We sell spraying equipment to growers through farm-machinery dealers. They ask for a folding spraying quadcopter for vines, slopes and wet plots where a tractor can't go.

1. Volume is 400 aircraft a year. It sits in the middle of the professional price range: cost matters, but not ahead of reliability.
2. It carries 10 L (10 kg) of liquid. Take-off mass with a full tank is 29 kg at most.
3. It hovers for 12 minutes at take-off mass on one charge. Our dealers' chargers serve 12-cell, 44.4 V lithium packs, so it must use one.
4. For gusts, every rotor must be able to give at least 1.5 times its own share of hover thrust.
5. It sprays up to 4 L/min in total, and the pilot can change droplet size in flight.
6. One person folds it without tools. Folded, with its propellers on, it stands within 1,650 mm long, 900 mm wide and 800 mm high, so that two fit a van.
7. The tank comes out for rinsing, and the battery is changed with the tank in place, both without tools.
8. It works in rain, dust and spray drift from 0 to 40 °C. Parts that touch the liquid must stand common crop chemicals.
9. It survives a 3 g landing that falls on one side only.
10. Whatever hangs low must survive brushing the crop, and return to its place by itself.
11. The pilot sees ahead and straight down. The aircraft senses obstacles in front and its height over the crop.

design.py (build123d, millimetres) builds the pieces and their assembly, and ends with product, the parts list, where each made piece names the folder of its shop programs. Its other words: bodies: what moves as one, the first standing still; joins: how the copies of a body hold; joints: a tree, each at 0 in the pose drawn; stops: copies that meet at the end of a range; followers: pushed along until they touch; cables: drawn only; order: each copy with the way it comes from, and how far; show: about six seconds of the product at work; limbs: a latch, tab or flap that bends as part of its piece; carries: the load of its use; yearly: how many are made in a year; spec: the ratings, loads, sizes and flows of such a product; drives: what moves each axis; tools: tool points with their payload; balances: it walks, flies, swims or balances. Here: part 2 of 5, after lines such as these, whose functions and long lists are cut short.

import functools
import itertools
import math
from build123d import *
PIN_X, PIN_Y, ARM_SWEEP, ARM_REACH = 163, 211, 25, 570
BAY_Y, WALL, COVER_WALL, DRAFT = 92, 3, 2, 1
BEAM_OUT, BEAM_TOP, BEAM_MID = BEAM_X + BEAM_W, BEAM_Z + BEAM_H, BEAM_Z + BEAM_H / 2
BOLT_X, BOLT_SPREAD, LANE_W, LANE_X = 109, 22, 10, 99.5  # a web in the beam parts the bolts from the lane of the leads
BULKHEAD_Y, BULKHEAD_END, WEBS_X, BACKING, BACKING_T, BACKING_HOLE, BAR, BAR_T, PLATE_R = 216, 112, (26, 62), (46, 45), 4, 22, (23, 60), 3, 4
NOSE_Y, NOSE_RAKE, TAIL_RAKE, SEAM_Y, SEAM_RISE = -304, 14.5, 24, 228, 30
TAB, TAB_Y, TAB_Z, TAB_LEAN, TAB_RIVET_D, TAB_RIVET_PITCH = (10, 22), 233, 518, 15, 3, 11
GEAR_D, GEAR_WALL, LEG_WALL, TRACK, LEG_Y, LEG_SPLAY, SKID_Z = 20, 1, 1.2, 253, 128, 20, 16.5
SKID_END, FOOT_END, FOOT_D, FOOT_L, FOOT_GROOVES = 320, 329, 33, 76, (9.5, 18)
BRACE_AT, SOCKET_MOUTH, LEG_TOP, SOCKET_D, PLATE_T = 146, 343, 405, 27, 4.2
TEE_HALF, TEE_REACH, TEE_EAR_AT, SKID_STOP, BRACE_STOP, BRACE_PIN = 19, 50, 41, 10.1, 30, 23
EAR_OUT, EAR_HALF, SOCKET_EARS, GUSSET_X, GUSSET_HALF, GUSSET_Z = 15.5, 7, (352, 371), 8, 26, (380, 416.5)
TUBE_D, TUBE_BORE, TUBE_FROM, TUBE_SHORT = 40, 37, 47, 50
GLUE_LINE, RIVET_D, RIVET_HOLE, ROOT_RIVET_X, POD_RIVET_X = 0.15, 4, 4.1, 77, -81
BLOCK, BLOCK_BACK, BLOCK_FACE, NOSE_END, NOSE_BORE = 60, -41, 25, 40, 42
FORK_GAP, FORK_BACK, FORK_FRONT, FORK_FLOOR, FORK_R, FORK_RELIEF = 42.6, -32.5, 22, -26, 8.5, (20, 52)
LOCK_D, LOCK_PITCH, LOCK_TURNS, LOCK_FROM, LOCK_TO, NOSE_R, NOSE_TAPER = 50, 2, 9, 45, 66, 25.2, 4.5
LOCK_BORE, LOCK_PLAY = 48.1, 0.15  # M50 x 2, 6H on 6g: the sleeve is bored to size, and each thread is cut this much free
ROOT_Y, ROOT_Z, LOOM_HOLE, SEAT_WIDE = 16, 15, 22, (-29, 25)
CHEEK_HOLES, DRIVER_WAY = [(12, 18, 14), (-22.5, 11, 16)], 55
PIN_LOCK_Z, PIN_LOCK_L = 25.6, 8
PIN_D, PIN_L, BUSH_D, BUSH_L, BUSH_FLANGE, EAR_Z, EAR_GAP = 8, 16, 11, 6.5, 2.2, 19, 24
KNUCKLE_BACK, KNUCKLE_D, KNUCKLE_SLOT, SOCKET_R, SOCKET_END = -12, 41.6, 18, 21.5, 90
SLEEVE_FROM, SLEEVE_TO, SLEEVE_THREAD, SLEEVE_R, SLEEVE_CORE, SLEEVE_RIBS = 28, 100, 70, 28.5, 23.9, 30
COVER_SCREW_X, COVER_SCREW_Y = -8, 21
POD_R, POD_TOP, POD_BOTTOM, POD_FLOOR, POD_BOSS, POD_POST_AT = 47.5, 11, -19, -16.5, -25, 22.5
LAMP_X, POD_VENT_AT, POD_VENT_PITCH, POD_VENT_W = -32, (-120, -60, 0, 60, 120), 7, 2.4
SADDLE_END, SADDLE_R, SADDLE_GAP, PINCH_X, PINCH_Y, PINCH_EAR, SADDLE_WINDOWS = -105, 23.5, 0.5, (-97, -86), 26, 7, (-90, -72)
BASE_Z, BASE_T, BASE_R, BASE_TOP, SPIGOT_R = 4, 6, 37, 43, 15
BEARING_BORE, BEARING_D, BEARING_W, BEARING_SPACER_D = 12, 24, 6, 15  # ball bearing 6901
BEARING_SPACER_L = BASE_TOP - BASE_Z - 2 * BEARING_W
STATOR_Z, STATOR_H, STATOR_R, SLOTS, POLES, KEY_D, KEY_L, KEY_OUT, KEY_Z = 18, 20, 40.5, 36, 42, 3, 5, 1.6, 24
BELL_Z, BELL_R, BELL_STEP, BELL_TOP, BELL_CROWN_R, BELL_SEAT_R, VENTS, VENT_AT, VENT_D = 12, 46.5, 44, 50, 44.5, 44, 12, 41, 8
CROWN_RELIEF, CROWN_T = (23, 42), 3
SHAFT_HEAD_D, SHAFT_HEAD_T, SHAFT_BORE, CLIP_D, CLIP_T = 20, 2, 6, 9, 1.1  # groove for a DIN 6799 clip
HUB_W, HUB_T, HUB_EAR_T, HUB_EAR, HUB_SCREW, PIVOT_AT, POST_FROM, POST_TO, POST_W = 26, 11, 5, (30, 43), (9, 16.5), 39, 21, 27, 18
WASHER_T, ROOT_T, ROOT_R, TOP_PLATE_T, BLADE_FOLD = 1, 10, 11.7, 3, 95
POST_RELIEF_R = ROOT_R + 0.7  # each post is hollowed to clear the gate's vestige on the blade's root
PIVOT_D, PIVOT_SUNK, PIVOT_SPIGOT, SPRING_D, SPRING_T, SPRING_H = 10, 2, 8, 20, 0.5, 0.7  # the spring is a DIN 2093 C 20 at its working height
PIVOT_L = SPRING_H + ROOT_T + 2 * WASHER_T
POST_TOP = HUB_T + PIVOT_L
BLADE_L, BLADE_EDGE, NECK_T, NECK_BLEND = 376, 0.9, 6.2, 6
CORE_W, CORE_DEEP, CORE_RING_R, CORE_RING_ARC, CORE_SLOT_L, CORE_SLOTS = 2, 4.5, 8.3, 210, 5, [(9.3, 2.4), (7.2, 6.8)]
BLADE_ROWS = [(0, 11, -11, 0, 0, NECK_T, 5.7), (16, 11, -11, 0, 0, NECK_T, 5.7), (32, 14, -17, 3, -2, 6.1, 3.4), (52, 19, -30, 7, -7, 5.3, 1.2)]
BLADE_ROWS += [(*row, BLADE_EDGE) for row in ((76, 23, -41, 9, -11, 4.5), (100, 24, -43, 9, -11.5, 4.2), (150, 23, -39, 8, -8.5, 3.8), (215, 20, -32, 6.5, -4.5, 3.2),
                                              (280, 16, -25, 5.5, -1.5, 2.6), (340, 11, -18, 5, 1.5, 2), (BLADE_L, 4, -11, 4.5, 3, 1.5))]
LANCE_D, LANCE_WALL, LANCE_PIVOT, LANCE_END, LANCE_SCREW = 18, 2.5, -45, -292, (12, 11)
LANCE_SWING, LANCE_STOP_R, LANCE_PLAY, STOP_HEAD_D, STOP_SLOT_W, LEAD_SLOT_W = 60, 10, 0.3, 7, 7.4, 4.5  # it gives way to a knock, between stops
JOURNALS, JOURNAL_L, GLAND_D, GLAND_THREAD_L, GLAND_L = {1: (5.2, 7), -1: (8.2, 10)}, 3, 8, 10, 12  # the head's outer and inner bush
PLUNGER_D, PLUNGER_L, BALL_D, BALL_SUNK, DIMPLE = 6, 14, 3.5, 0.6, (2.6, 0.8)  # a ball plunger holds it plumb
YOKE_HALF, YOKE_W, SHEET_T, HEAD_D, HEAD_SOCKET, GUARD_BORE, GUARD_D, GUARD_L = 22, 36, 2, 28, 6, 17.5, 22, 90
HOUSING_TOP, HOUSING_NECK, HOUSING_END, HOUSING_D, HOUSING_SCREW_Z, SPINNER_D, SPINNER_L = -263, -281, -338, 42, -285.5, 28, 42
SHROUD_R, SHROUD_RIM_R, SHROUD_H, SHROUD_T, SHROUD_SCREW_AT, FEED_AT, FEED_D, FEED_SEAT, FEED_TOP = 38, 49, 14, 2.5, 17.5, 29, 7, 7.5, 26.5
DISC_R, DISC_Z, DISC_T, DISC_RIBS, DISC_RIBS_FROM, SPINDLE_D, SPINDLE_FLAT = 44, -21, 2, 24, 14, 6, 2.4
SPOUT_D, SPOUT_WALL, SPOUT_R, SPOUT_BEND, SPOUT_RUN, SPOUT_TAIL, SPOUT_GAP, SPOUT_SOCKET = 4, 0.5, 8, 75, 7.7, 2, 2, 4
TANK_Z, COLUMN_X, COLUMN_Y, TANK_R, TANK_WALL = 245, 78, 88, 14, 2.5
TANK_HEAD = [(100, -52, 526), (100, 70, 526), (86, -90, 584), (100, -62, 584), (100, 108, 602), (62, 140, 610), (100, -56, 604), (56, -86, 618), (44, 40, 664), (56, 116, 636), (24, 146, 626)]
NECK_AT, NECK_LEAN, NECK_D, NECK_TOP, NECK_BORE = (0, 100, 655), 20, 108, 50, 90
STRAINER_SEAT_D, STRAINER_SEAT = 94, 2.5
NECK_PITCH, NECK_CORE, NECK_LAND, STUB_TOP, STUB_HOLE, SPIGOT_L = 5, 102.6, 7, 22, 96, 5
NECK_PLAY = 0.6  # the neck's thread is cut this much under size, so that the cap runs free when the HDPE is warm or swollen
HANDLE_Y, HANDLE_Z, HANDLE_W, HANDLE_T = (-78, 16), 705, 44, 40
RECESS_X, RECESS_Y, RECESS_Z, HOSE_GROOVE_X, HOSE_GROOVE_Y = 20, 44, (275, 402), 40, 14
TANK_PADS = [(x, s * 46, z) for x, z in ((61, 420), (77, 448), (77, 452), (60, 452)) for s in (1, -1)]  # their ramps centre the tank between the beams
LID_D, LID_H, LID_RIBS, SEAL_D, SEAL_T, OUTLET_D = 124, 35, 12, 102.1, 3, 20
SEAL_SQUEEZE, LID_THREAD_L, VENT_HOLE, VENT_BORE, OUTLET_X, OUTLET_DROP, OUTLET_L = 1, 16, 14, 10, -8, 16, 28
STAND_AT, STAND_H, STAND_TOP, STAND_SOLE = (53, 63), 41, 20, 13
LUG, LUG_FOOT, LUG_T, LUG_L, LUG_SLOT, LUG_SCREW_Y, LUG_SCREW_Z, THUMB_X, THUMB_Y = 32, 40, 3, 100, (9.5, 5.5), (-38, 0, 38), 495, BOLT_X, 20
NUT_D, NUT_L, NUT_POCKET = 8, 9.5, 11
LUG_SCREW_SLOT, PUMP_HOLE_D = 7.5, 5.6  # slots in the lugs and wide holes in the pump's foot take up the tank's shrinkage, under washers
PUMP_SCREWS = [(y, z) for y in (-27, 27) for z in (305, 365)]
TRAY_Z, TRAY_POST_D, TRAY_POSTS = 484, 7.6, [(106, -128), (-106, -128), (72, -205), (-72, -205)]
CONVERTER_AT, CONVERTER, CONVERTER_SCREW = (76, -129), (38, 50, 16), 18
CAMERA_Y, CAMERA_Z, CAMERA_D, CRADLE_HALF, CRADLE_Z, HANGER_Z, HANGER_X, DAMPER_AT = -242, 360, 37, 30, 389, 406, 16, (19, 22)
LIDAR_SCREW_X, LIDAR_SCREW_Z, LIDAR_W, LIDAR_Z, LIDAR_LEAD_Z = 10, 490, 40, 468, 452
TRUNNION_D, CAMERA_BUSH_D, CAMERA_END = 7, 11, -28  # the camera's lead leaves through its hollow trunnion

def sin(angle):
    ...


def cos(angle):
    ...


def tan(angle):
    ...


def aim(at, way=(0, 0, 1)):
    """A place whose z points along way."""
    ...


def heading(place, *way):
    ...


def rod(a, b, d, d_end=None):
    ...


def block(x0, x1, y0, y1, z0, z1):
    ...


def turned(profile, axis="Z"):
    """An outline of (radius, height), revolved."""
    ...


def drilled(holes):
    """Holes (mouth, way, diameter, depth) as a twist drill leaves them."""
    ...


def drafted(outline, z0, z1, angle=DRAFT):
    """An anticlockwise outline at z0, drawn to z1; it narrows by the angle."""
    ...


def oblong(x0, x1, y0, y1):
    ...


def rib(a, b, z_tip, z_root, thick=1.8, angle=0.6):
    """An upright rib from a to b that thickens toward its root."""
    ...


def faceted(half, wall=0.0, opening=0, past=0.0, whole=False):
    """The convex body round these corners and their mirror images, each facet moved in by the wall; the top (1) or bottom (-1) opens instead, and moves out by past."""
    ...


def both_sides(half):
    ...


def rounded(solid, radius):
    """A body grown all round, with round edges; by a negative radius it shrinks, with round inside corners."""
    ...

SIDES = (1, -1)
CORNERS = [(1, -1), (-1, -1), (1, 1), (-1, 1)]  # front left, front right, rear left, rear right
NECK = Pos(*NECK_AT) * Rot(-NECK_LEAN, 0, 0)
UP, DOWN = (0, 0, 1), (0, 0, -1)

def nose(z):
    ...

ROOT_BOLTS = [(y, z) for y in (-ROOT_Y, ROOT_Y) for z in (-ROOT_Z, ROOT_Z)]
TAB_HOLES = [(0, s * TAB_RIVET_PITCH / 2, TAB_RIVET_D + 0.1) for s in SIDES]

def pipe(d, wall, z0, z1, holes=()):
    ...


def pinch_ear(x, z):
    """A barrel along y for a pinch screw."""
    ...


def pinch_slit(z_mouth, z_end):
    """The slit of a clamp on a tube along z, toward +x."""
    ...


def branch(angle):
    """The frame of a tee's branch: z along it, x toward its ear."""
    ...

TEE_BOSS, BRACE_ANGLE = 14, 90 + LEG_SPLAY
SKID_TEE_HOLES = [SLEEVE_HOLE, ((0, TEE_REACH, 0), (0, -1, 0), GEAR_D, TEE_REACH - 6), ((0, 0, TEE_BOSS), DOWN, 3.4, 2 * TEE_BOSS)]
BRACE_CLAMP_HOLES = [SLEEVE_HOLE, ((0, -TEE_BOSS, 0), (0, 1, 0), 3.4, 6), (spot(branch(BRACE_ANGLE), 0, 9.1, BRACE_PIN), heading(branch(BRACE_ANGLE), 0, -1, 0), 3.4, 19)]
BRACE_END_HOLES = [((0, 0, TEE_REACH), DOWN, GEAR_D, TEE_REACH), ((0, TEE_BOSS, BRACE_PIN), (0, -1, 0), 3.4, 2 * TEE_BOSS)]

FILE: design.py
def sleeve_cores():
    return [rod((s * TEE_HALF, 0, 0), (0, 0, 0), GEAR_D - 0.1, GEAR_D - 0.5) for s in SIDES]


EAR_SIDES = [Rot(0, 0, angle) for angle in (0, 180)]


def pinch_ears():
    return [pinch_ear(s * EAR_OUT, TEE_EAR_AT) for s in SIDES]


def pinch_cuts(z_end):
    return [cut.moved(side) for side in EAR_SIDES for cut in (pinch_slit(TEE_REACH + 1, z_end), rod((EAR_OUT, -EAR_HALF, TEE_EAR_AT), (EAR_OUT, EAR_HALF, TEE_EAR_AT), 3.4))]


def make_skid_tee(holes=SKID_TEE_HOLES):
    """A sleeve along x with a branch that is slit on both sides."""
    way = branch(90)
    with BuildPart() as tee:
        Cylinder(SOCKET_D / 2, 2 * TEE_HALF, rotation=(0, 90, 0))
        add([rod((0, 0, 0), (0, TEE_REACH, 0), SOCKET_D - 1), *[ear.moved(way) for ear in pinch_ears()], *[rod((0, 0, 0), (0, 0, s * TEE_BOSS), 8.6, 8) for s in SIDES]])
        add([*sleeve_cores(), rod((0, TEE_REACH, 0), (0, 6.5, 0), GEAR_D - 0.1, GEAR_D - 1), *[cut.moved(way) for cut in pinch_cuts(24)]], mode=Mode.SUBTRACT)
        add(drilled(holes), mode=Mode.SUBTRACT)
    return tee.part


def make_brace_clamp(holes=BRACE_CLAMP_HOLES):
    """A sleeve along x; its tongue is bolted into the brace's end."""
    way = branch(BRACE_ANGLE)
    with BuildPart() as clamp:
        Cylinder(SOCKET_D / 2, 2 * TEE_HALF, rotation=(0, 90, 0))
        add([rod((0, 0, 0), (0, -TEE_BOSS, 0), 7), faceted([(x - d, y, z - d) for x, y, d in ((9.7, 0, 0), (9.7, 2, 0.1), (9.7, -2, 0.1)) for z in (4, BRACE_STOP - 0.5)]).moved(way)])
        add([rod((0, 0, BRACE_PIN), (0, s * 9.1, BRACE_PIN), 8.2, 7.8).moved(way) for s in SIDES])
        add([*sleeve_cores(), *[rod((0, s * 9.1, BRACE_PIN), (0, 0, BRACE_PIN), 3.3, 3).moved(way) for s in SIDES]], mode=Mode.SUBTRACT)
        add(drilled(holes), mode=Mode.SUBTRACT)
    return clamp.part


def leg_clearance():
    """The brace clamp's sleeve, as the brace's end meets it."""
    return rod((-40, 0, 0), (40, 0, 0), SOCKET_D + 0.4).moved(branch(BRACE_ANGLE).inverse())


def make_brace_end(holes=BRACE_END_HOLES):
    with BuildPart() as end:
        add([rod((0, 0, 10), (0, 0, TEE_REACH), SOCKET_D - 1), *pinch_ears(), *[rod((0, 0, BRACE_PIN), (0, s * TEE_BOSS, BRACE_PIN), 8.6, 8) for s in SIDES]])
        add([leg_clearance(), rod((0, 0, TEE_REACH), (0, 0, 9), GEAR_D - 0.1, GEAR_D - 0.9), *pinch_cuts(BRACE_PIN + 3)], mode=Mode.SUBTRACT)
        add(drilled(holes), mode=Mode.SUBTRACT)
    return end.part


def make_skid_foot():
    r, bore = FOOT_D / 2, GEAR_D / 2 - 0.2
    grooves = [p for z in sorted(z for at in FOOT_GROOVES for z in (at - FOOT_L, -at)) for p in ((r, z - 1.6), (r - 1.2, z - 0.7), (r - 1.2, z + 0.7), (r, z + 1.6))]
    with BuildPart() as foot:
        add(turned([(bore + 0.8, -FOOT_L), (r - 2, -FOOT_L), (r, 2 - FOOT_L), *grooves, (r, -2), (r - 2, 0), (0, 0), (0, SKID_END - FOOT_END), (bore, SKID_END - FOOT_END), (bore, 2 - FOOT_L)]))
    return foot.part


# ---------------------------------------------------------------- arm hinge

def nose_radius(x):
    """The cone that the lock sleeve wedges on."""
    return NOSE_R + (NOSE_END - x) * tan(NOSE_TAPER)


NOSE_PROFILE = [(NOSE_R - 0.8, NOSE_END), (nose_radius(NOSE_END - 0.8), NOSE_END - 0.8), (nose_radius(BLOCK_FACE), BLOCK_FACE)]
NOSE_BORE_TO = 8
SOCKET_OUTSIDE = [(SOCKET_R - 0.4, SOCKET_END), (SOCKET_R, SOCKET_END - 2), (SOCKET_R, LOCK_TO + 1.3), (LOCK_D / 2 - 1.3, LOCK_TO + 1.3), (LOCK_D / 2, LOCK_TO)]
KNUCKLE_OUTSIDE = [(KNUCKLE_D / 2 - 1, KNUCKLE_BACK), (KNUCKLE_D / 2, KNUCKLE_BACK + 1), (KNUCKLE_D / 2, LOCK_FROM - 1.3), (LOCK_D / 2 - 1.3, LOCK_FROM - 1.3), (LOCK_D / 2, LOCK_FROM)]
SOCKET_BORE_R = TUBE_D / 2 + GLUE_LINE
KNUCKLE_INSIDE = [(SOCKET_BORE_R + 0.3, SOCKET_END), (SOCKET_BORE_R, SOCKET_END - 0.3), (SOCKET_BORE_R, TUBE_FROM), (18, TUBE_FROM), (18, 25), (15, 21.5), (EAR_GAP / 2 - 0.5, 21.5)]
# Blind rivets clock the tube in its socket and the pod on the tube, and hold both if glue or clamp let go
SOCKET_RIVET_HOLES = [((ROOT_RIVET_X, s * SOCKET_R, 0), (0, -s, 0), RIVET_HOLE, 4) for s in SIDES]
POD_RIVET_HOLE = ((POD_RIVET_X, 0, -SADDLE_R), UP, RIVET_HOLE, 5)
CHEEK_DRILLS = [((x, s * y, BLOCK / 2), DOWN, d, BLOCK + 1) for x, y, d in CHEEK_HOLES for s in SIDES]  # they save weight
BUSH_OUTSIDE = [(BUSH_D / 2 - 0.3, -BUSH_L), (BUSH_D / 2 + 0.015, 0.5 - BUSH_L), (BUSH_D / 2 + 0.015, 0), (7.5, 0), (7.5, BUSH_FLANGE)]
BUSH_BORE = PIN_D + 0.1
PIN_LOCK_FROM = PIN_D / 2 + PIN_LOCK_L
PIN_LOCK_WAYS = [((0, BLOCK / 2, s * PIN_LOCK_Z), (0, -1, 0), 4.5, BLOCK / 2 - PIN_LOCK_FROM - 1) for s in SIDES]
PIN_LOCK_TAPS = [((0, PIN_LOCK_FROM + 1, s * PIN_LOCK_Z), (0, -1, 0), 4, PIN_LOCK_FROM) for s in SIDES]


def make_root_bracket():
    half = BLOCK / 2
    with BuildPart() as bracket:
        add(block(BLOCK_BACK, BLOCK_FACE, -half, half, -half, half))
        add(turned([(0, BLOCK_FACE), (0, NOSE_END), *NOSE_PROFILE], "X"))
        add([rod((NOSE_BORE_TO, 0, 0), (NOSE_END, 0, 0), NOSE_BORE), rod((BLOCK_BACK, 0, 0), (NOSE_BORE_TO, 0, 0), LOOM_HOLE)], mode=Mode.SUBTRACT)
        for floor, front, gap in ((FORK_FLOOR, FORK_FRONT, FORK_GAP), (0, NOSE_END + 10, FORK_GAP), (FORK_FLOOR, FORK_BACK + FORK_RELIEF[0], FORK_RELIEF[1])):  # the fork, open toward the fold
            with BuildSketch(Plane.XZ.offset(-floor)):
                with Locations(((FORK_BACK + front) / 2, 0)):
                    RectangleRounded(front - FORK_BACK, gap, FORK_R)
            extrude(amount=-BLOCK, mode=Mode.SUBTRACT)
        Cylinder(PIN_D / 2, BLOCK, mode=Mode.SUBTRACT)
        add(drilled(PIN_LOCK_WAYS + PIN_LOCK_TAPS + CHEEK_DRILLS), mode=Mode.SUBTRACT)
        add([rod((BLOCK_BACK, y, z), (FORK_BACK + 3, y, z), 5) for y, z in ROOT_BOLTS], mode=Mode.SUBTRACT)
        add([rod((COVER_SCREW_X, y, s * half), (COVER_SCREW_X, y, s * (FORK_GAP / 2 - 1)), 3) for y in (-COVER_SCREW_Y, COVER_SCREW_Y) for s in SIDES], mode=Mode.SUBTRACT)
    return bracket.part


def flat_plate(size, thickness, holes):
    with BuildPart() as plate:
        with BuildSketch():
            RectangleRounded(*size, PLATE_R)
            for x, y, d in holes:
                with Locations((x, y)):
                    Circle(d / 2, mode=Mode.SUBTRACT)
        extrude(amount=thickness)
    return plate.part


BACKING_HOLES = [(z, y, 5.5) for y, z in ROOT_BOLTS] + [(0, 0, BACKING_HOLE)]
BAR_HOLES = [(0, s * BOLT_SPREAD, 5.5) for s in SIDES] + [(TRAY_POSTS[0][0] - BOLT_X, 0, 9)]


def make_backing_plate():
    """Spreads the root screws' pull over the body's wall."""
    return flat_plate(BACKING, BACKING_T, BACKING_HOLES)


def make_ledge_bar():
    """Holds the body's ledge down on the beam over its whole width."""
    return flat_plate(BAR, BAR_T, BAR_HOLES)


def make_cover_tab():
    """The fingers lift the rear cover by two of these."""
    return flat_plate(TAB, SHEET_T, TAB_HOLES)


FLAT_TO = 12


def make_hinge_end():
    with BuildPart() as end:
        add(turned([*SOCKET_OUTSIDE, *KNUCKLE_OUTSIDE[::-1], (EAR_GAP / 2 - 0.5, KNUCKLE_BACK), *KNUCKLE_INSIDE[::-1]], "X"))
        add(block(KNUCKLE_BACK, KNUCKLE_SLOT, -30, 30, -EAR_GAP / 2, EAR_GAP / 2), mode=Mode.SUBTRACT)  # the loom passes between the ears
        add([block(KNUCKLE_BACK, FLAT_TO, -30, 30, s * EAR_Z, s * 30) for s in SIDES], mode=Mode.SUBTRACT)
        Cylinder(BUSH_D / 2, BLOCK, mode=Mode.SUBTRACT)
        add(drilled(SOCKET_RIVET_HOLES), mode=Mode.SUBTRACT)
    return end.part


def make_arm_tube():
    """Along z, with its underside toward +x. Its three holes are drilled in one jig."""
    holes = [((0, s * TUBE_D / 2, ROOT_RIVET_X), (0, -s, 0), RIVET_HOLE, 3) for s in SIDES] + [((TUBE_D / 2, 0, ARM_REACH + POD_RIVET_X), (-1, 0, 0), RIVET_HOLE, 3)]
    return pipe(TUBE_D, (TUBE_D - TUBE_BORE) / 2, TUBE_FROM, ARM_REACH - TUBE_SHORT, holes)


def make_hinge_bush():
    with BuildPart() as bush:
        add(turned([*BUSH_OUTSIDE, (BUSH_BORE / 2, BUSH_FLANGE), (BUSH_BORE / 2, -BUSH_L)]))
    return bush.part


SLEEVE_BORED = SLEEVE_THREAD + 3
SLEEVE_INSIDE = [(nose_radius(SLEEVE_FROM), SLEEVE_FROM), (nose_radius(NOSE_END + 1), NOSE_END + 1), (SLEEVE_CORE, NOSE_END + 2.5), (SLEEVE_CORE - 0.36, 78), (21.9, SOCKET_END + 1), (TUBE_D / 2 + 0.35, SLEEVE_TO)]


def make_lock_sleeve(threaded=True):
    """Along z. It runs on the hinge end's thread, and its mouth wedges over the root's nose."""
    with BuildPart() as sleeve:
        add(turned([(SLEEVE_R, SLEEVE_FROM), (SLEEVE_R - 1.2, 78), (24.2, 92), (23.3, SLEEVE_TO), *SLEEVE_INSIDE[::-1]]))
        grip = faceted([(r, s * w, z) for r, w, z in ((SLEEVE_R - 1.5, 1.6, SLEEVE_FROM), (SLEEVE_R + 0.5, 1.3, SLEEVE_FROM), (SLEEVE_R - 1.5, 1.1, 72), (SLEEVE_R - 0.4, 0.85, 70)) for s in SIDES], whole=True)
        with PolarLocations(0, SLEEVE_RIBS):
            add(grip)
        if threaded:
            add([rod((0, 0, NOSE_END), (0, 0, SLEEVE_BORED), LOCK_BORE), rod((0, 0, NOSE_END), (0, 0, SLEEVE_THREAD), LOCK_D)], mode=Mode.SUBTRACT)
    return sleeve.part


# ---------------------------------------------------------------- drive
POD_POSTS = [(sx * POD_POST_AT, sy * POD_POST_AT) for sx, sy in CORNERS]
PINCH_SCREWS = [(x, s * PINCH_Y) for x in PINCH_X for s in SIDES]
POD_HOLES = [((x, y, BASE_Z), DOWN, 4.5, BASE_Z - POD_BOTTOM + 1) for x, y in POD_POSTS] + [POD_RIVET_HOLE]
LANCE_SCREWS = [(sx * LANCE_SCREW[0], sy * LANCE_SCREW[1]) for sx, sy in CORNERS]
POD_TAPS = [((x, y, -SADDLE_GAP), DOWN, 4, PINCH_EAR + 3) for x, y in PINCH_SCREWS] + [((x, y, POD_BOSS), UP, d, 12) for x, y, d in [*[(x, y, 4) for x, y in LANCE_SCREWS], (0, 0, PLUNGER_D)]]
POD_ROOM = [(0, POD_FLOOR), (POD_R - 5.4, POD_FLOOR), (POD_R - 3, POD_FLOOR + 2.5), (POD_R - 2.2, POD_TOP), (0, POD_TOP)]


def saddle(way, front):
    """Half of the clamp round the arm's tube, below (-1) or above (1) its axis."""
    lip, far = way * SADDLE_GAP, way * 30
    shell = rod((SADDLE_END - 2, 0, 0), (front + 2, 0, 0), 2 * SADDLE_R) & drafted(oblong(SADDLE_END, front, -30, 30), lip, far, 2)
    ears = drafted([(PINCH_X[0] - 6.5, -28), (PINCH_X[0] - 3, -31), (PINCH_X[1] + 3, -31), (PINCH_X[1] + 10, -22), (PINCH_X[1] + 10, 22), (PINCH_X[1] + 3, 31), (PINCH_X[0] - 3, 31), (PINCH_X[0] - 6.5, 28)], lip, lip + way * (PINCH_EAR if way < 0 else 5), 2)
    return [shell, ears]


def saddle_windows(way):
    return [drafted(oblong(x - 4, x + 4, -10, 10), way * (SADDLE_R + 1), way * 14, 3) for x in SADDLE_WINDOWS]


def pod_hollows():
    """The controller's room, the tube's bed, and the way of the loom between them."""
    bed = rod((SADDLE_END - 1, 0, 0), (-TUBE_SHORT + 1, 0, 0), TUBE_D) & drafted(oblong(SADDLE_END - 5, -TUBE_SHORT + 0.8, -30, 30), 0, -22, 2)
    way = faceted([(x, s * y, z) for x in (-TUBE_SHORT - 2, -38) for s in SIDES for y, z in ((13, POD_TOP + 1), (11, -10), (7, -14))], whole=True)
    return [turned(POD_ROOM), bed, way]


def make_motor_pod(holes=POD_HOLES + POD_TAPS):
    with BuildPart() as pod:
        add(turned([(0, POD_BOTTOM), (POD_R - 4, POD_BOTTOM), (POD_R - 0.4, POD_BOTTOM + 4), (POD_R, -SADDLE_GAP), (POD_R - 0.3, POD_TOP), (0, POD_TOP)]))
        add([*saddle(-1, -40), drafted(oblong(POD_R - 2, POD_R, -6.2, 6.2), -SADDLE_GAP, -3.4, 1)])  # with a land for the gate
        add(drafted([(-82, -24.5), (-62, -26), (-30, -35), (-30, 35), (-62, 26), (-82, 24.5)], -SADDLE_GAP, -SADDLE_GAP - 4, 2))
        add(pod_hollows(), mode=Mode.SUBTRACT)
        vent = drafted(oblong(POD_R - 6.5, POD_R + 2, -POD_VENT_W / 2, POD_VENT_W / 2), POD_BOTTOM, POD_BOTTOM + 6, 2)
        add([vent.moved(Rot(0, 0, angle + k * POD_VENT_PITCH)) for angle in POD_VENT_AT for k in (-1, 0, 1)], mode=Mode.SUBTRACT)
        for x, y in POD_POSTS:
            add(rod((x, y, POD_FLOOR - 1), (x, y, BASE_Z), 9.6, 8))
            add(rod((x, y, POD_BOTTOM), (x, y, -6), 4.2, 3), mode=Mode.SUBTRACT)
        add([rod((x, y, POD_BOTTOM + 1), (x, y, POD_BOSS), 9, 8) for x, y in LANCE_SCREWS] + [rod((0, 0, POD_BOTTOM + 1), (0, 0, POD_BOSS), 2 * PLUNGER_D + 1, 2 * PLUNGER_D)])
        add([rod((0, 0, POD_BOSS), (0, 0, POD_FLOOR), 4.6, 4), rod((LAMP_X, 0, POD_BOTTOM), (LAMP_X, 0, POD_FLOOR), 4.2, 4), *saddle_windows(-1)], mode=Mode.SUBTRACT)
        add(drilled(holes), mode=Mode.SUBTRACT)
    return pod.part


def make_pod_cap():
    with BuildPart() as cap:
        add(saddle(1, -TUBE_SHORT + 1))
        add(rod((SADDLE_END - 1, 0, 0), (-TUBE_SHORT + 2, 0, 0), TUBE_D), mode=Mode.SUBTRACT)
        add([rod((x, y, SADDLE_GAP), (x, y, SADDLE_R), 4.4, 6.8) & block(-200, 0, -50, 50, 0, SADDLE_GAP + 5) for x, y in PINCH_SCREWS], mode=Mode.SUBTRACT)
        add([rod((x, y, SADDLE_GAP + 5), (x, y, SADDLE_R), 7.6, 9) for x, y in PINCH_SCREWS], mode=Mode.SUBTRACT)
        add(saddle_windows(1), mode=Mode.SUBTRACT)
    return cap.part


BASE_OUTSIDE = [(SPIGOT_R - 0.5, BASE_TOP), (SPIGOT_R, BASE_TOP - 0.5), (SPIGOT_R, STATOR_Z), (18, STATOR_Z), (18, BASE_Z + BASE_T), (BASE_R - 0.5, BASE_Z + BASE_T), (BASE_R, BASE_Z + BASE_T - 0.5), (BASE_R, BASE_Z)]
BASE_BORE, LEAD_AT, LEAD_HOLE = 21, 27.5, 13
BASE_TAPS = [((x, y, BASE_Z), UP, 4, BASE_T + 3) for x, y in POD_POSTS]
BASE_HOLES = [((LEAD_AT * cos(a), LEAD_AT * sin(a), BASE_Z), UP, LEAD_HOLE, BASE_T + 1) for a in range(0, 360, 90)] + [((0, SPIGOT_R, KEY_Z), (0, -1, 0), KEY_D, KEY_L - KEY_OUT)]
BELL_OUTSIDE = [(BELL_CROWN_R - 0.8, BELL_TOP), (BELL_CROWN_R, BELL_TOP - 0.8), (BELL_CROWN_R, BELL_STEP), (BELL_R, BELL_STEP - 1.5), (BELL_R, BELL_Z)]
BELL_INSIDE = [(BELL_SEAT_R + 0.5, BELL_Z), (BELL_SEAT_R + 0.05, BELL_Z + 0.5), (BELL_SEAT_R + 0.05, STATOR_Z + STATOR_H + 1), (42, STATOR_Z + STATOR_H + 1), (42, BELL_STEP), (BEARING_BORE / 2, BELL_STEP)]
HUB_SCREWS = [(sx * HUB_SCREW[0], sy * HUB_SCREW[1]) for sx, sy in CORNERS]
VENT_PLACES = [(VENT_AT * cos(360 * k / VENTS), VENT_AT * sin(360 * k / VENTS)) for k in range(VENTS)]
GROOVE_Z, GROOVE_W = BASE_Z - CLIP_T, CLIP_T + 0.2
SHAFT_OUTSIDE = [(BEARING_BORE / 2 - 0.5, 0), (BEARING_BORE / 2 + 0.003, 0.5), (BEARING_BORE / 2 + 0.003, BELL_STEP - 0.5), (BEARING_BORE / 2 + 0.02, BELL_STEP), (BEARING_BORE / 2 + 0.02, BELL_TOP), (SHAFT_HEAD_D / 2 - 0.03, BELL_TOP), (SHAFT_HEAD_D / 2 - 0.03, BELL_TOP + SHAFT_HEAD_T)]


def bearing_seat(z, way):
    """H7; the outer ring is bonded in with retaining compound."""
    return [(BEARING_D / 2 + 0.4, z), (BEARING_D / 2 + 0.01, z + way * 0.4), (BEARING_D / 2 + 0.01, z + way * BEARING_W), (BASE_BORE / 2, z + way * BEARING_W)]


def make_motor_base():
    with BuildPart() as base:
        add(turned([*BASE_OUTSIDE, *bearing_seat(BASE_Z, 1), *bearing_seat(BASE_TOP, -1)[::-1]]))
        add(drilled(BASE_TAPS + BASE_HOLES), mode=Mode.SUBTRACT)
    return base.part


def make_motor_bell():
    with BuildPart() as bell:
        add(turned([*BELL_OUTSIDE, *BELL_INSIDE, (BEARING_BORE / 2, BELL_TOP)]))
        add(pipe(2 * CROWN_RELIEF[1], CROWN_RELIEF[1] - CROWN_RELIEF[0], BELL_STEP, BELL_TOP - CROWN_T), mode=Mode.SUBTRACT)
        with Locations(*[(x, y, BELL_TOP) for x, y in HUB_SCREWS]):
            Hole(1.5, BELL_TOP - BELL_STEP)
        with Locations(*[(x, y, BELL_TOP) for x, y in VENT_PLACES]):
            Hole(VENT_D / 2, BELL_TOP - BELL_STEP + 0.5)
    return bell.part


def make_motor_shaft():
    with BuildPart() as shaft:
        add(turned([(SHAFT_BORE / 2, 0), *SHAFT_OUTSIDE, (SHAFT_BORE / 2, BELL_TOP + SHAFT_HEAD_T)]))
        add(turned([(CLIP_D / 2, GROOVE_Z), (8, GROOVE_Z), (8, GROOVE_Z + GROOVE_W), (CLIP_D / 2, GROOVE_Z + GROOVE_W)]), mode=Mode.SUBTRACT)
    return shaft.part


BEARING_SPACER_BORE = BEARING_BORE + 0.2


def make_bearing_spacer():
    """Stands between the inner rings, so that no force goes through the balls as the shaft is pressed in."""
    return pipe(BEARING_SPACER_D, (BEARING_SPACER_D - BEARING_SPACER_BORE) / 2, 0, BEARING_SPACER_L)


HUB_CORNER_R, HUB_RECESS, POST_TAP = 4.5, 2.5, 8
HUB_POSTS = [(s * (POST_FROM + POST_TO) / 2, 0) for s in SIDES]


def make_hub():
    with BuildPart() as hub:
        with BuildSketch() as plan:
            SlotCenterToCenter(2 * PIVOT_AT, HUB_W)
            RectangleRounded(*HUB_EAR, 4)
            fillet([v for v in plan.vertices() if abs(abs(v.X) - HUB_EAR[0] / 2) < 0.01 and abs(v.Y) < HUB_W / 2 + 0.01], HUB_CORNER_R - 0.3)
        extrude(amount=HUB_EAR_T)
        with BuildSketch():
            SlotCenterToCenter(2 * PIVOT_AT, HUB_W)
        extrude(amount=HUB_T)
        add(block(-POST_FROM, POST_FROM, -HUB_W, HUB_W, HUB_EAR_T, HUB_T), mode=Mode.SUBTRACT)
        with BuildSketch():  # two posts carry the top plate and stop the blades
            with Locations(*HUB_POSTS):
                Rectangle(POST_TO - POST_FROM, POST_W)
            with Locations(*[(s * PIVOT_AT, 0) for s in SIDES]):
                Circle(POST_RELIEF_R, mode=Mode.SUBTRACT)
        extrude(amount=POST_TOP)
        with Locations(*[(x, y, POST_TOP) for x, y in HUB_POSTS]):
            Hole(1.5, POST_TAP)
        with Locations(*[(s * PIVOT_AT, 0, HUB_T) for s in SIDES]):
            CounterBoreHole(3, PIVOT_D / 2, PIVOT_SUNK, HUB_T)
        with Locations(*[(x, y, HUB_EAR_T) for x, y in HUB_SCREWS]):
            Hole(1.7, HUB_EAR_T)
        Cylinder(SHAFT_HEAD_D / 2, 2 * HUB_RECESS, mode=Mode.SUBTRACT)
    return hub.part


def make_top_plate():
    with BuildPart() as plate:
        with BuildSketch():
            SlotCenterToCenter(2 * PIVOT_AT, HUB_W - 1)
            with Locations(*[(s * PIVOT_AT, 0) for s in SIDES]):
                Circle(PIVOT_SPIGOT / 2, mode=Mode.SUBTRACT)
            with Locations(*HUB_POSTS):
                Circle(1.7, mode=Mode.SUBTRACT)
        extrude(amount=TOP_PLATE_T)
    return plate.part

PIVOT_BORE, PIVOT_PLAY = 6.1, 0.04
PIVOT_TOP = PIVOT_L + TOP_PLATE_T - 0.2
PIVOT_OUTSIDE = [((d - PIVOT_PLAY) / 2, z) for d, z in ((PIVOT_SPIGOT - 0.6, PIVOT_TOP), (PIVOT_SPIGOT, PIVOT_TOP - 0.3), (PIVOT_SPIGOT, PIVOT_L), (PIVOT_D - 0.3, PIVOT_L), (PIVOT_D, PIVOT_L - 0.15), (PIVOT_D, -PIVOT_SUNK))]


def make_blade_bush():
    """The blade turns on it. It is let into hub and top plate and takes the blade's pull; the bolt only clamps it, at 4 N m."""
    with BuildPart() as bush:
        add(turned([*PIVOT_OUTSIDE, (PIVOT_BORE / 2, -PIVOT_SUNK), (PIVOT_BORE / 2, PIVOT_TOP)]))
    return bush.part


def blade_row(x):
    """The blade's sizes at x, on a smooth curve through its rows."""
    k = max(i for i, row in enumerate(BLADE_ROWS[:-1]) if row[0] <= max(x, 0))
    rate = lambda i, j: (BLADE_ROWS[i + 1][j] - BLADE_ROWS[i][j]) / (BLADE_ROWS[i + 1][0] - BLADE_ROWS[i][0])
    blend = lambda p, q: 2 * p * q / (p + q) if p * q > 0 else 0
    slope = lambda i, j: blend(rate(max(i - 1, 0), j), rate(min(i, len(BLADE_ROWS) - 2), j))
    a, b = BLADE_ROWS[k], BLADE_ROWS[k + 1]
    h = b[0] - a[0]
    t = (x - a[0]) / h
    return [(1 + 2 * t) * (1 - t) ** 2 * a[j] + t * (1 - t) ** 2 * h * slope(k, j) + t * t * (3 - 2 * t) * b[j] + t * t * (t - 1) * h * slope(k + 1, j) for j in range(1, 7)]


def camber(x, s, hand, side=0):
    """A point of the aerofoil at x, s of the way from the leading edge: on its mean line, or its upper (1) or lower (-1) face."""
    y0, y1, z0, z1, thick, edge = blade_row(x)
    arch = 0.04 * (y0 - y1) * min(max(x - 16, 0) / 50, 1) * 4 * s * (1 - s)
    u = min(max(s, 0), 1) ** 0.75
    half = edge / 2 + (thick - edge) / 2 * (4 * u * (1 - u)) ** 0.8
    draft = abs(side) * edge / 2 * tan(2) * (1 - 2 * s)
    return Vector(x, hand * (y0 + (y1 - y0) * s - draft), z0 + (z1 - z0) * s + arch + side * half)


BLADE_STATIONS = [BLADE_L * (k / 28) ** 1.4 for k in range(29)]


BLADE_BORE = [((0, 0, ROOT_T / 2), DOWN, PIVOT_D, ROOT_T + 2)]


def blade_boss():
    """Outside the washers its faces sweep down into the neck on a wide radius, so that there is no notch."""
    flat, half, low, side = SPRING_D / 2 + 0.3, ROOT_T / 2, BLADE_ROWS[0][-1] / 2 - 0.1, BLADE_ROWS[0][1] - 0.1
    toe = flat + math.sqrt(NECK_BLEND ** 2 - (NECK_BLEND - half + low) ** 2)
    with BuildPart(mode=Mode.PRIVATE) as boss:
        with BuildSketch(Plane.XZ):
            with BuildLine():
                Polyline((flat, half), (0, half), (0, -half), (flat, -half))
                RadiusArc((flat, -half), (toe, -low), NECK_BLEND)
                Line((toe, -low), (toe, low))
                RadiusArc((toe, low), (flat, half), NECK_BLEND)
            make_face()
        revolve(axis=Axis.Z)
        rim = turned([(0, -half), (ROOT_R - 0.2, -half), (ROOT_R, 0), (ROOT_R - 0.2, half), (0, half)])
        neck = faceted([(x, s * (side - lean), z) for x in (0, 2 * toe) for s in SIDES for lean, z in ((0.2, -half), (0, 0), (0.2, half))], whole=True)
        add(rim + neck, mode=Mode.INTERSECT)
    return boss.part


def blade(hand, holes):
    chord = (0, 0.08, 0.22, 0.42, 0.62, 0.82, 1)
    sections = []
    for x in BLADE_STATIONS:
        upper, lower = ([camber(x, s, hand, side) for s in chord] for side in SIDES)
        lead, trail = camber(x, 0, hand), camber(x, 1, hand)
        sections.append(Wire([Edge.make_spline(upper, parameters=list(chord)), Edge.make_line(upper[-1], trail), Edge.make_line(trail, lower[-1]),
                              Edge.make_spline(lower, parameters=list(chord)), Edge.make_line(lower[0], lead), Edge.make_line(lead, upper[0])]))
    half = ROOT_T / 2
    with BuildPart() as part:
        add(Solid.make_loft(sections))
        add(blade_boss())
        add(turned([(0, -half), (PIVOT_D / 2 - 0.12, -half), (PIVOT_D / 2 - 0.2, 0), (PIVOT_D / 2 - 0.12, half), (0, half)]), mode=Mode.SUBTRACT)
        add(drilled(holes), mode=Mode.SUBTRACT)
        with BuildSketch(Plane((0, 0, half), x_dir=(1, 0, 0), z_dir=DOWN)):
            with BuildLine(mode=Mode.PRIVATE) as groove:
                CenterArc((0, 0), CORE_RING_R, 180 - CORE_RING_ARC / 2, CORE_RING_ARC)
            SlotArc(groove.edge(), CORE_W)
            with Locations(*[(x, s * y) for x, y in CORE_SLOTS for s in SIDES]):
                SlotOverall(CORE_SLOT_L, CORE_W)
        extrude(amount=CORE_DEEP, taper=DRAFT, mode=Mode.SUBTRACT)
    return part.part


def make_blade_ccw(holes=BLADE_BORE):
    return blade(1, holes)


def make_blade_cw(holes=BLADE_BORE):
    return blade(-1, holes)


# ---------------------------------------------------------------- lance and atomiser
def channel(half, width, z_top, z_pivot, nose_r):
    """A bent U of sheet that opens downward, with round cheeks about a pivot along x."""
    r, t = SHEET_T, SHEET_T
    with BuildPart() as part:
        with BuildSketch(Plane.XZ):
            with Locations((0, z_top - 50)):
                RectangleRounded(2 * (half + t), 100, r + t)
                RectangleRounded(2 * half, 100 - 2 * t, r, mode=Mode.SUBTRACT)
        extrude(amount=width / 2, both=True)
        with BuildSketch(Plane.YZ):
            with Locations((0, z_pivot - nose_r + 50)):
                RectangleRounded(width, 100, nose_r - 1)
        extrude(amount=half + 2 * t, both=True, mode=Mode.INTERSECT)
    return part.part


LANCE_NOSE, CRADLE_W, CRADLE_NOSE, CRADLE_WING = 18, 26, 12, (26, 29)
LANCE_BRACKET_HOLES = [(x, y, 4.5) for x, y in LANCE_SCREWS] + [(0, 0, PLUNGER_D + 1)]
CHEEK_BORES = {s: d + 0.3 for s, (_, d) in JOURNALS.items()}
STOP_ARC = LANCE_SWING - math.degrees((STOP_SLOT_W - STOP_HEAD_D) / 2 / LANCE_STOP_R)


def make_lance_bracket():
    """The stop screw runs in an arc in its outer cheek; the inner one is slotted, so that the lance comes off with its lead."""
    with BuildPart() as bracket:
        add(channel(YOKE_HALF, YOKE_W, POD_BOSS, LANCE_PIVOT, LANCE_NOSE))
        add([rod((x, y, POD_BOSS), (x, y, POD_BOSS - SHEET_T), d) for x, y, d in LANCE_BRACKET_HOLES], mode=Mode.SUBTRACT)
        add([rod((0, 0, LANCE_PIVOT), (s * 30, 0, LANCE_PIVOT), d) for s, d in CHEEK_BORES.items()], mode=Mode.SUBTRACT)
        add(block(-30, 0, -LEAD_SLOT_W / 2, LEAD_SLOT_W / 2, LANCE_PIVOT - 30, LANCE_PIVOT), mode=Mode.SUBTRACT)
        with BuildSketch(Plane.YZ):
            with BuildLine(mode=Mode.PRIVATE) as arc:
                CenterArc((0, LANCE_PIVOT), LANCE_STOP_R, -90 - STOP_ARC, 2 * STOP_ARC)
            SlotArc(arc.edge(), STOP_SLOT_W)
        extrude(amount=30, mode=Mode.SUBTRACT)
    return bracket.part


HEAD_HALF = YOKE_HALF - LANCE_PLAY
HEAD_TAPS = [((0, 0, HEAD_HALF), DOWN, 5, 10), ((LANCE_STOP_R, 0, HEAD_HALF), DOWN, 4, 9), ((0, 0, -HEAD_HALF), UP, GLAND_D, 18.5)]
HEAD_HOLES = [((HEAD_D / 2, 0, 0), (-1, 0, 0), LANCE_D + 0.1, HEAD_D / 2 + HEAD_SOCKET), ((-HEAD_D / 2, 0, 0), (1, 0, 0), *DIMPLE)] + [((0, s * HEAD_D / 2, 0), (0, -s, 0), 4.2, 7) for s in SIDES]


def make_lance_head():
    """A barrel along z; the lance leaves it toward +x, and its lead along the axis. The plunger's ball sits in the dimple opposite."""
    with BuildPart() as head:
        Cylinder(HEAD_D / 2, 2 * HEAD_HALF)
        add(drilled(HEAD_HOLES + HEAD_TAPS), mode=Mode.SUBTRACT)
    return head.part


LANCE_TOP = LANCE_PIVOT + HEAD_SOCKET
LANCE_TAPS = [((0, s * LANCE_D / 2, z), (0, -s, 0), 4, LANCE_WALL + 3) for z in (LANCE_PIVOT, HOUSING_SCREW_Z) for s in SIDES]
LANCE_HOLES = [((-LANCE_D / 2, 0, LANCE_PIVOT), (1, 0, 0), GLAND_D - 1, LANCE_WALL + 3)]


def make_lance():
    """Two screws at each end go through head and housing into its wall."""
    return pipe(LANCE_D, LANCE_WALL, LANCE_END, LANCE_TOP, LANCE_TAPS + LANCE_HOLES)


HOUSING_L = HOUSING_TOP - HOUSING_END
HOUSING_OUTSIDE = [(LANCE_D / 2 + 1.5, HOUSING_L), (HOUSING_D / 2, HOUSING_NECK - HOUSING_END), (HOUSING_D / 2, 0)]
HOUSING_SOCKET, HOUSING_BORE = HOUSING_TOP - LANCE_END, 14
HOUSING_ROOM = [(SPINNER_D / 2 + 0.6, 0), (SPINNER_D / 2 + 0.1, 0.5), (SPINNER_D / 2 + 0.1, SPINNER_L + 2), (HOUSING_BORE / 2, SPINNER_L + 2)]
SHROUD_SCREWS = [(SHROUD_SCREW_AT * cos(a), SHROUD_SCREW_AT * sin(a)) for a in (0, 120, 240)]
SPINNER_SCREWS = [(0, s * 9.5) for s in SIDES]
HOUSING_HOLES = [((0, s * HOUSING_D / 2, HOUSING_SCREW_Z - HOUSING_END), (0, -s, 0), 4.2, 14) for s in SIDES]
HOUSING_TAPS = [((x, y, 0), UP, 3, 10) for x, y in SHROUD_SCREWS]


def make_atomiser_housing():
    with BuildPart() as housing:
        socket = [(HOUSING_BORE / 2, HOUSING_L - HOUSING_SOCKET), (LANCE_D / 2 + 0.05, HOUSING_L - HOUSING_SOCKET), (LANCE_D / 2 + 0.05, HOUSING_L)]
        add(turned([*HOUSING_OUTSIDE, *HOUSING_ROOM, *socket]))
        add(drilled(HOUSING_HOLES + HOUSING_TAPS), mode=Mode.SUBTRACT)
    return housing.part


SHROUD_ROOM = [(0, -SHROUD_T), (SHROUD_R - 1, -SHROUD_T), (SHROUD_RIM_R - 2.7, -SHROUD_H + 2), (SHROUD_RIM_R - 2.5, -SHROUD_H), (0, -SHROUD_H)]


def shroud_room():
    """The room over the disc; its roof rounds into the cone."""
    room = turned(SHROUD_ROOM)
    return room.fillet(SHROUD_T, room.edges().group_by(Axis.Z)[-1])


def seat_hollow():
    return rod((-FEED_AT, 0, -SHROUD_T), (-FEED_AT, 0, FEED_SEAT - SHROUD_T), 12, 9.2)


def make_shroud():
    with BuildPart() as shroud:
        add(turned([(0, 0), (SHROUD_R, 0), (SHROUD_RIM_R - 0.08, -SHROUD_H + 3), (SHROUD_RIM_R, -SHROUD_H), (0, -SHROUD_H)]))
        add(shroud_room(), mode=Mode.SUBTRACT)
        add(rod((-FEED_AT, 0, 0), (-FEED_AT, 0, FEED_SEAT), 15.4, 13))  # the valve's hollow seat
        add(seat_hollow(), mode=Mode.SUBTRACT)
        for s in SIDES:  # two cheeks keep the spout's mouth beside the hub
            add(rib((2 - SHROUD_SCREW_AT, s * (SPOUT_D / 2 + 0.9)), (-2 - SHROUD_SCREW_AT, s * (SPOUT_D / 2 + 0.9)), 4 - SHROUD_H, -SHROUD_T, 1.4))
        with Locations(*SHROUD_SCREWS, *SPINNER_SCREWS):
            Hole(1.7, SHROUD_T)
        with Locations((-FEED_AT, 0, FEED_SEAT)):
            Hole(FEED_D / 2, SHROUD_T)
        Hole(SPINDLE_D / 2 + 1, SHROUD_T)
    return shroud.part


SPOUT_TOP, SPOUT_MOUTH = FEED_SEAT + SPOUT_SOCKET, DISC_Z + DISC_T + SPOUT_GAP
SPOUT_FIRST = SPOUT_TOP - SPOUT_MOUTH - SPOUT_TAIL - 2 * SPOUT_R * sin(SPOUT_BEND) - SPOUT_RUN * cos(SPOUT_BEND)


def make_feed_spout():
    """Leads the liquid from the valve inward, and straight down on to the disc's face in the well between its hub and its ribs."""
    corner = SPOUT_R * tan(SPOUT_BEND / 2)
    knee = Vector(-FEED_AT, SPOUT_TOP - SPOUT_FIRST - corner)
    ankle = knee + Vector(sin(SPOUT_BEND), -cos(SPOUT_BEND)) * (SPOUT_RUN + 2 * corner)
    with BuildPart() as spout:
        with BuildLine(Plane.XZ):
            FilletPolyline((-FEED_AT, SPOUT_TOP), (knee.X, knee.Y), (ankle.X, ankle.Y), (ankle.X, SPOUT_MOUTH), radius=SPOUT_R)
        with BuildSketch(Plane((-FEED_AT, 0, SPOUT_TOP))):
            Circle(SPOUT_D / 2)
            Circle(SPOUT_D / 2 - SPOUT_WALL, mode=Mode.SUBTRACT)
        sweep()
    return spout.part


DISC_HUB = 11


def make_disc():
    with BuildPart() as disc:
        add(turned([(0, 0), (DISC_R, 0), (DISC_R - 0.05, DISC_T), (5.6, DISC_T), (5.4, DISC_HUB), (0, DISC_HUB)]))
        with PolarLocations(0, DISC_RIBS):
            add(drafted(oblong(DISC_RIBS_FROM, DISC_R - 0.8, -0.7, 0.7), DISC_T - 0.5, DISC_T + 2.4, 2))
        add(rod((0, 0, DISC_T + 0.5), (0, 0, DISC_HUB), SPINDLE_D + 0.05) & block(-5, SPINDLE_FLAT + 0.03, -5, 5, 0, DISC_HUB + 1), mode=Mode.SUBTRACT)
        add(rod((0, 0, 0), (0, 0, DISC_HUB), 3.4), mode=Mode.SUBTRACT)
    return disc.part


# ---------------------------------------------------------------- tank
SIDE_NUTS = [((s * COLUMN_X, y, LUG_SCREW_Z), (s, 0, 0)) for s in SIDES for y in LUG_SCREW_Y] + [((RECESS_X, y, z), (1, 0, 0)) for y, z in PUMP_SCREWS]
TANK_NUTS = [((sx * STAND_AT[0], sy * STAND_AT[1], TANK_Z), DOWN) for sx, sy in CORNERS] + SIDE_NUTS
TANK_HOLES = [((OUTLET_X, 0, TANK_Z), UP, OUTLET_D, TANK_WALL + 2)]


def creases(solid):
    """The edges at which two faces meet at an angle."""
    normals = {}
    for face in solid.faces():
        for line in face.edges():
            normals.setdefault(line, []).append(face.normal_at(line.position_at(0.5)))
    return [line for line, ways in normals.items() if ways[0].dot(ways[-1]) < 0.995]


@functools.cache
def tank_skin(wall=0.0):
    """The outside of the tank, or the room in it."""
    r, (front, back) = TANK_R - wall, HANDLE_Y
    column = faceted([(x, s * (COLUMN_Y - TANK_R - lean), z) for x, lean in ((0, 0), (COLUMN_X - TANK_R, 1.5)) for s in SIDES for z in (TANK_Z + TANK_R, 560)])
    recess = faceted([(x, s * (RECESS_Y - 8 + lean), z + way * lean) for x, lean in ((RECESS_X + 8, 0), (120, 2.5)) for s in SIDES for z, way in ((RECESS_Z[0] + 8, -1), (RECESS_Z[1] - 8, 1))], whole=True)
    groove = faceted([(x, s * (HOSE_GROOVE_Y - 8 + lean), z) for x, lean in ((HOSE_GROOVE_X + 8, 0), (120, 2.5)) for s in SIDES for z in (TANK_Z - 30, RECESS_Z[0] + 30)], whole=True)
    with BuildPart() as skin:
        add(rounded(column, r))
        add([rounded(recess, 8 + wall), rounded(groove, 8 + wall)], mode=Mode.SUBTRACT)
        fillet(creases(skin.part), 6 - wall)
        add([rounded(faceted(TANK_HEAD), r), rounded(faceted(TANK_PADS), r)])
        fillet(creases(skin.part), 3.5 + wall)
        with BuildLine(Plane.YZ) as grip:
            FilletPolyline((front, 600), (front, HANDLE_Z), (back, HANDLE_Z), (back, 630), radius=26)
        with BuildSketch(Plane((0, front, 600))):
            RectangleRounded(HANDLE_W - 2 * wall, HANDLE_T - 2 * wall, 15 - wall)
        sweep(path=grip.line)
        with BuildSketch(Plane(NECK) * Plane.XZ.location):
            with Locations((0, -35)):
                neck = Rectangle(NECK_D / 2 - wall, STUB_TOP + 35 - wall, align=(Align.MIN, Align.MIN))
            fillet(neck.vertices().sort_by_distance((NECK_D, 200))[0], 4 - wall)
        revolve(axis=Axis(NECK.position, heading(NECK, 0, 0, 1)))
        fillet(creases(skin.part), 4.5 + wall)
    return skin.part


def tank_body(wall=0.0):
    """The same with a blind boss for each insert: the wall closes over a pin, which is drawn before the mould opens."""
    pocket = rod((0, 0, 1), (0, 0, -NUT_POCKET - wall), NUT_D + 2 * wall)
    pocket = pocket.fillet(wall - 0.1, pocket.edges().sort_by(Axis.Z)[:1]) if wall else pocket
    return tank_skin(wall).cut(*[pocket.moved(aim(at, out)) for at, out in TANK_NUTS])


def make_tank():
    with BuildPart() as tank:
        add(tank_body())
        add(tank_body(TANK_WALL), mode=Mode.SUBTRACT)
        add(rod((0, 0, STUB_TOP - TANK_WALL - 1), (0, 0, STUB_TOP + 1), STUB_HOLE).moved(NECK), mode=Mode.SUBTRACT)
        add(drilled(TANK_HOLES), mode=Mode.SUBTRACT)
    return tank.part


NECK_CREST_R = (NECK_D - NECK_PLAY) / 2
NECK_LAND_R = NECK_CREST_R - 0.65 * NECK_PITCH
NECK_OUTSIDE = [(NECK_LAND_R, NECK_TOP), (NECK_LAND_R, NECK_TOP - NECK_LAND), (NECK_CREST_R, NECK_TOP - NECK_LAND - 3.5), (NECK_CREST_R, STUB_TOP)]
NECK_INSIDE = [(STRAINER_SEAT_D / 2, NECK_TOP), (STRAINER_SEAT_D / 2, NECK_TOP - STRAINER_SEAT), (NECK_BORE / 2, NECK_TOP - STRAINER_SEAT)]


def make_filler_neck():
    """Spin-welded into the tank. The strainer hangs below the rim, so that the cap seals on the neck itself."""
    with BuildPart() as neck:
        add(turned([*NECK_OUTSIDE, (STUB_HOLE / 2, STUB_TOP), (STUB_HOLE / 2, STUB_TOP - SPIGOT_L), (NECK_BORE / 2, STUB_TOP - SPIGOT_L), *NECK_INSIDE[::-1]]))
    return neck.part


LID_SEAT, LID_T = NECK_TOP + SEAL_T - SEAL_SQUEEZE, 3
LID_MOUTH, LID_THREAD = LID_SEAT + LID_T - LID_H, NECK_TOP - NECK_LAND + 0.5
LID_SKIRT = LID_THREAD - LID_THREAD_L  # the skirt is plain, so that three turns free the cap


def make_tank_cap(threaded=True):
    r, core, top = NECK_D / 2, NECK_CORE / 2, LID_SEAT + LID_T
    with BuildPart() as cap:
        add(turned([(r + 0.6, LID_MOUTH), (LID_D / 2, LID_MOUTH), (LID_D / 2, LID_MOUTH + 2.5), (r + 2.75, LID_MOUTH + 3), (r + 2.45, top - 4), (r, top), (VENT_HOLE / 2, top), (VENT_HOLE / 2, LID_SEAT), (core - 0.3, LID_SEAT), (core, LID_SKIRT + 2), (r + 0.4, LID_SKIRT - 1)]))
        with PolarLocations(0, LID_RIBS):
            add(drafted(oblong(r + 1, LID_D / 2 + 2, -1.3, 1.3), LID_MOUTH, top - 4.5, 0.6))
        if threaded:
            add(rod((0, 0, LID_MOUTH), (0, 0, LID_THREAD), NECK_D), mode=Mode.SUBTRACT)
    return cap.part


def make_cap_seal():
    return pipe(SEAL_D, (SEAL_D - NECK_BORE) / 2, 0, SEAL_T)


def stand(wall=0.0):
    """A foot under the tank's corner toward +x and +y."""
    top = [(x, y, 0) for x in (-STAND_TOP, STAND_TOP) for y in (-STAND_TOP, STAND_TOP)]
    sole = [(x, y, -STAND_H) for x in (STAND_TOP - 1 - 2 * STAND_SOLE - 2, STAND_TOP - 1) for y in (STAND_TOP - 1 - 2 * STAND_SOLE - 2, STAND_TOP - 1)]
    return faceted(top + sole, wall, 1, whole=True)


def make_tank_foot():
    with BuildPart() as foot:
        add(stand())
        add(stand(2.2), mode=Mode.SUBTRACT)
        add(rod((0, 0, 0), (0, 0, 1 - STAND_H), 12.4, 13.4) & stand(0.5))
        add([rod((0, 0, -STAND_H), (0, 0, -WALL), 9, 8.2), rod((0, 0, -WALL), (0, 0, 0), 4.5)], mode=Mode.SUBTRACT)
    return foot.part


LUG_HOLE_D, LUG_SLOT_X = 4.5, THUMB_X - COLUMN_X


def make_tank_lug():
    """Its slots take up the scatter of the moulded tank: of its width in the foot, and of its inserts' pitch beside the middle screw, which locates it."""
    with BuildPart() as lug:
        with BuildSketch(Plane.XZ) as side:
            Polygon((0, 0), (LUG_FOOT, 0), (LUG_FOOT, LUG_T), (LUG_T, LUG_T), (LUG_T, LUG), (0, LUG), align=None)
            for corner, radius in (((0, 0), 2 * LUG_T), ((LUG_T, LUG_T), LUG_T)):
                fillet(side.vertices().sort_by_distance(corner)[0], radius)
        extrude(amount=LUG_L / 2, both=True)
        with BuildSketch():
            with Locations(*[(LUG_SLOT_X, s * THUMB_Y) for s in SIDES]):
                SlotOverall(*LUG_SLOT)
        extrude(amount=LUG_T, mode=Mode.SUBTRACT)
        with BuildSketch(Plane.YZ):
            with Locations((0, LUG_SCREW_Z - BEAM_TOP)):
                Circle(LUG_HOLE_D / 2)
            with Locations(*[(y, LUG_SCREW_Z - BEAM_TOP) for y in LUG_SCREW_Y if y]):
                SlotOverall(LUG_SCREW_SLOT, LUG_HOLE_D)
        extrude(amount=LUG_T, mode=Mode.SUBTRACT)
    return lug.part


# ---------------------------------------------------------------- trays and brackets
TRAY_OUTLINE = both_sides([(79, -212), (79, -198), (66, -188), (66, -158), (98, -158), (98, -139), (114, -139), (114, -117), (98, -117), (98, -104)])
TRAY_WINDOWS, WINDOW_D = [(s * 46.5, -143) for s in SIDES], 16
CONVERTER_SCREWS = [(CONVERTER_AT[0], CONVERTER_AT[1] + s * CONVERTER_SCREW) for s in SIDES]
DAMPERS = [(sx * DAMPER_AT[0], sy * DAMPER_AT[1]) for sx, sy in CORNERS]
SERVO_SCREWS, KEYHOLE_W = [(s * 8, 4) for s in SIDES], TRUNNION_D + 0.4


def make_tray():
    with BuildPart() as tray:
        with BuildSketch() as plan:
            Polygon(*TRAY_OUTLINE, align=None)
            fillet(plan.vertices(), 4)
            with Locations(*TRAY_POSTS, *CONVERTER_SCREWS):
                Circle(1.7, mode=Mode.SUBTRACT)
            with Locations(*TRAY_WINDOWS):
                Circle(WINDOW_D / 2, mode=Mode.SUBTRACT)
        extrude(amount=SHEET_T)
    return tray.part


def make_camera_plate():
    with BuildPart() as plate:
        with BuildSketch():
            RectangleRounded(2 * CRADLE_WING[0], 2 * CRADLE_WING[1], 6)
            with Locations(*DAMPERS):
                Circle(1.7, mode=Mode.SUBTRACT)
            with Locations(*[(s * HANGER_X, 0) for s in SIDES]):
                Circle(2.25, mode=Mode.SUBTRACT)
        extrude(amount=SHEET_T)
    return plate.part


def make_camera_yoke():
    top = CRADLE_Z + SHEET_T - CAMERA_Z
    with BuildPart() as yoke:
        add(channel(CRADLE_HALF, CRADLE_W, top, 0, CRADLE_NOSE))
        with BuildSketch(Plane.XY.offset(top)):
            RectangleRounded(2 * CRADLE_WING[0], 2 * CRADLE_WING[1], 6)
        extrude(amount=-SHEET_T)
        with Locations(*[(x, y, top) for x, y in DAMPERS]):
            Hole(1.7, SHEET_T)
        add(block(-CRADLE_HALF - SHEET_T, -CRADLE_HALF, -KEYHOLE_W / 2, KEYHOLE_W / 2, -CRADLE_NOSE, 0), mode=Mode.SUBTRACT)  # the trunnion goes in from below, with its lead
        add([rod((CRADLE_HALF, y, z), (CRADLE_HALF + SHEET_T, y, z), 3.4) for y, z in SERVO_SCREWS] + [rod((-CRADLE_HALF, 0, 0), (-CRADLE_HALF - SHEET_T, 0, 0), CAMERA_BUSH_D)], mode=Mode.SUBTRACT)
    return yoke.part


LIDAR_LEG, LIDAR_SHELF, LIDAR_HOLES = 24, 32, [(s * 13, -22) for s in SIDES]
LIDAR_BEND_AT = (nose(LIDAR_Z + 2 * SHEET_T) - 2 * SHEET_T / cos(NOSE_RAKE), LIDAR_Z)
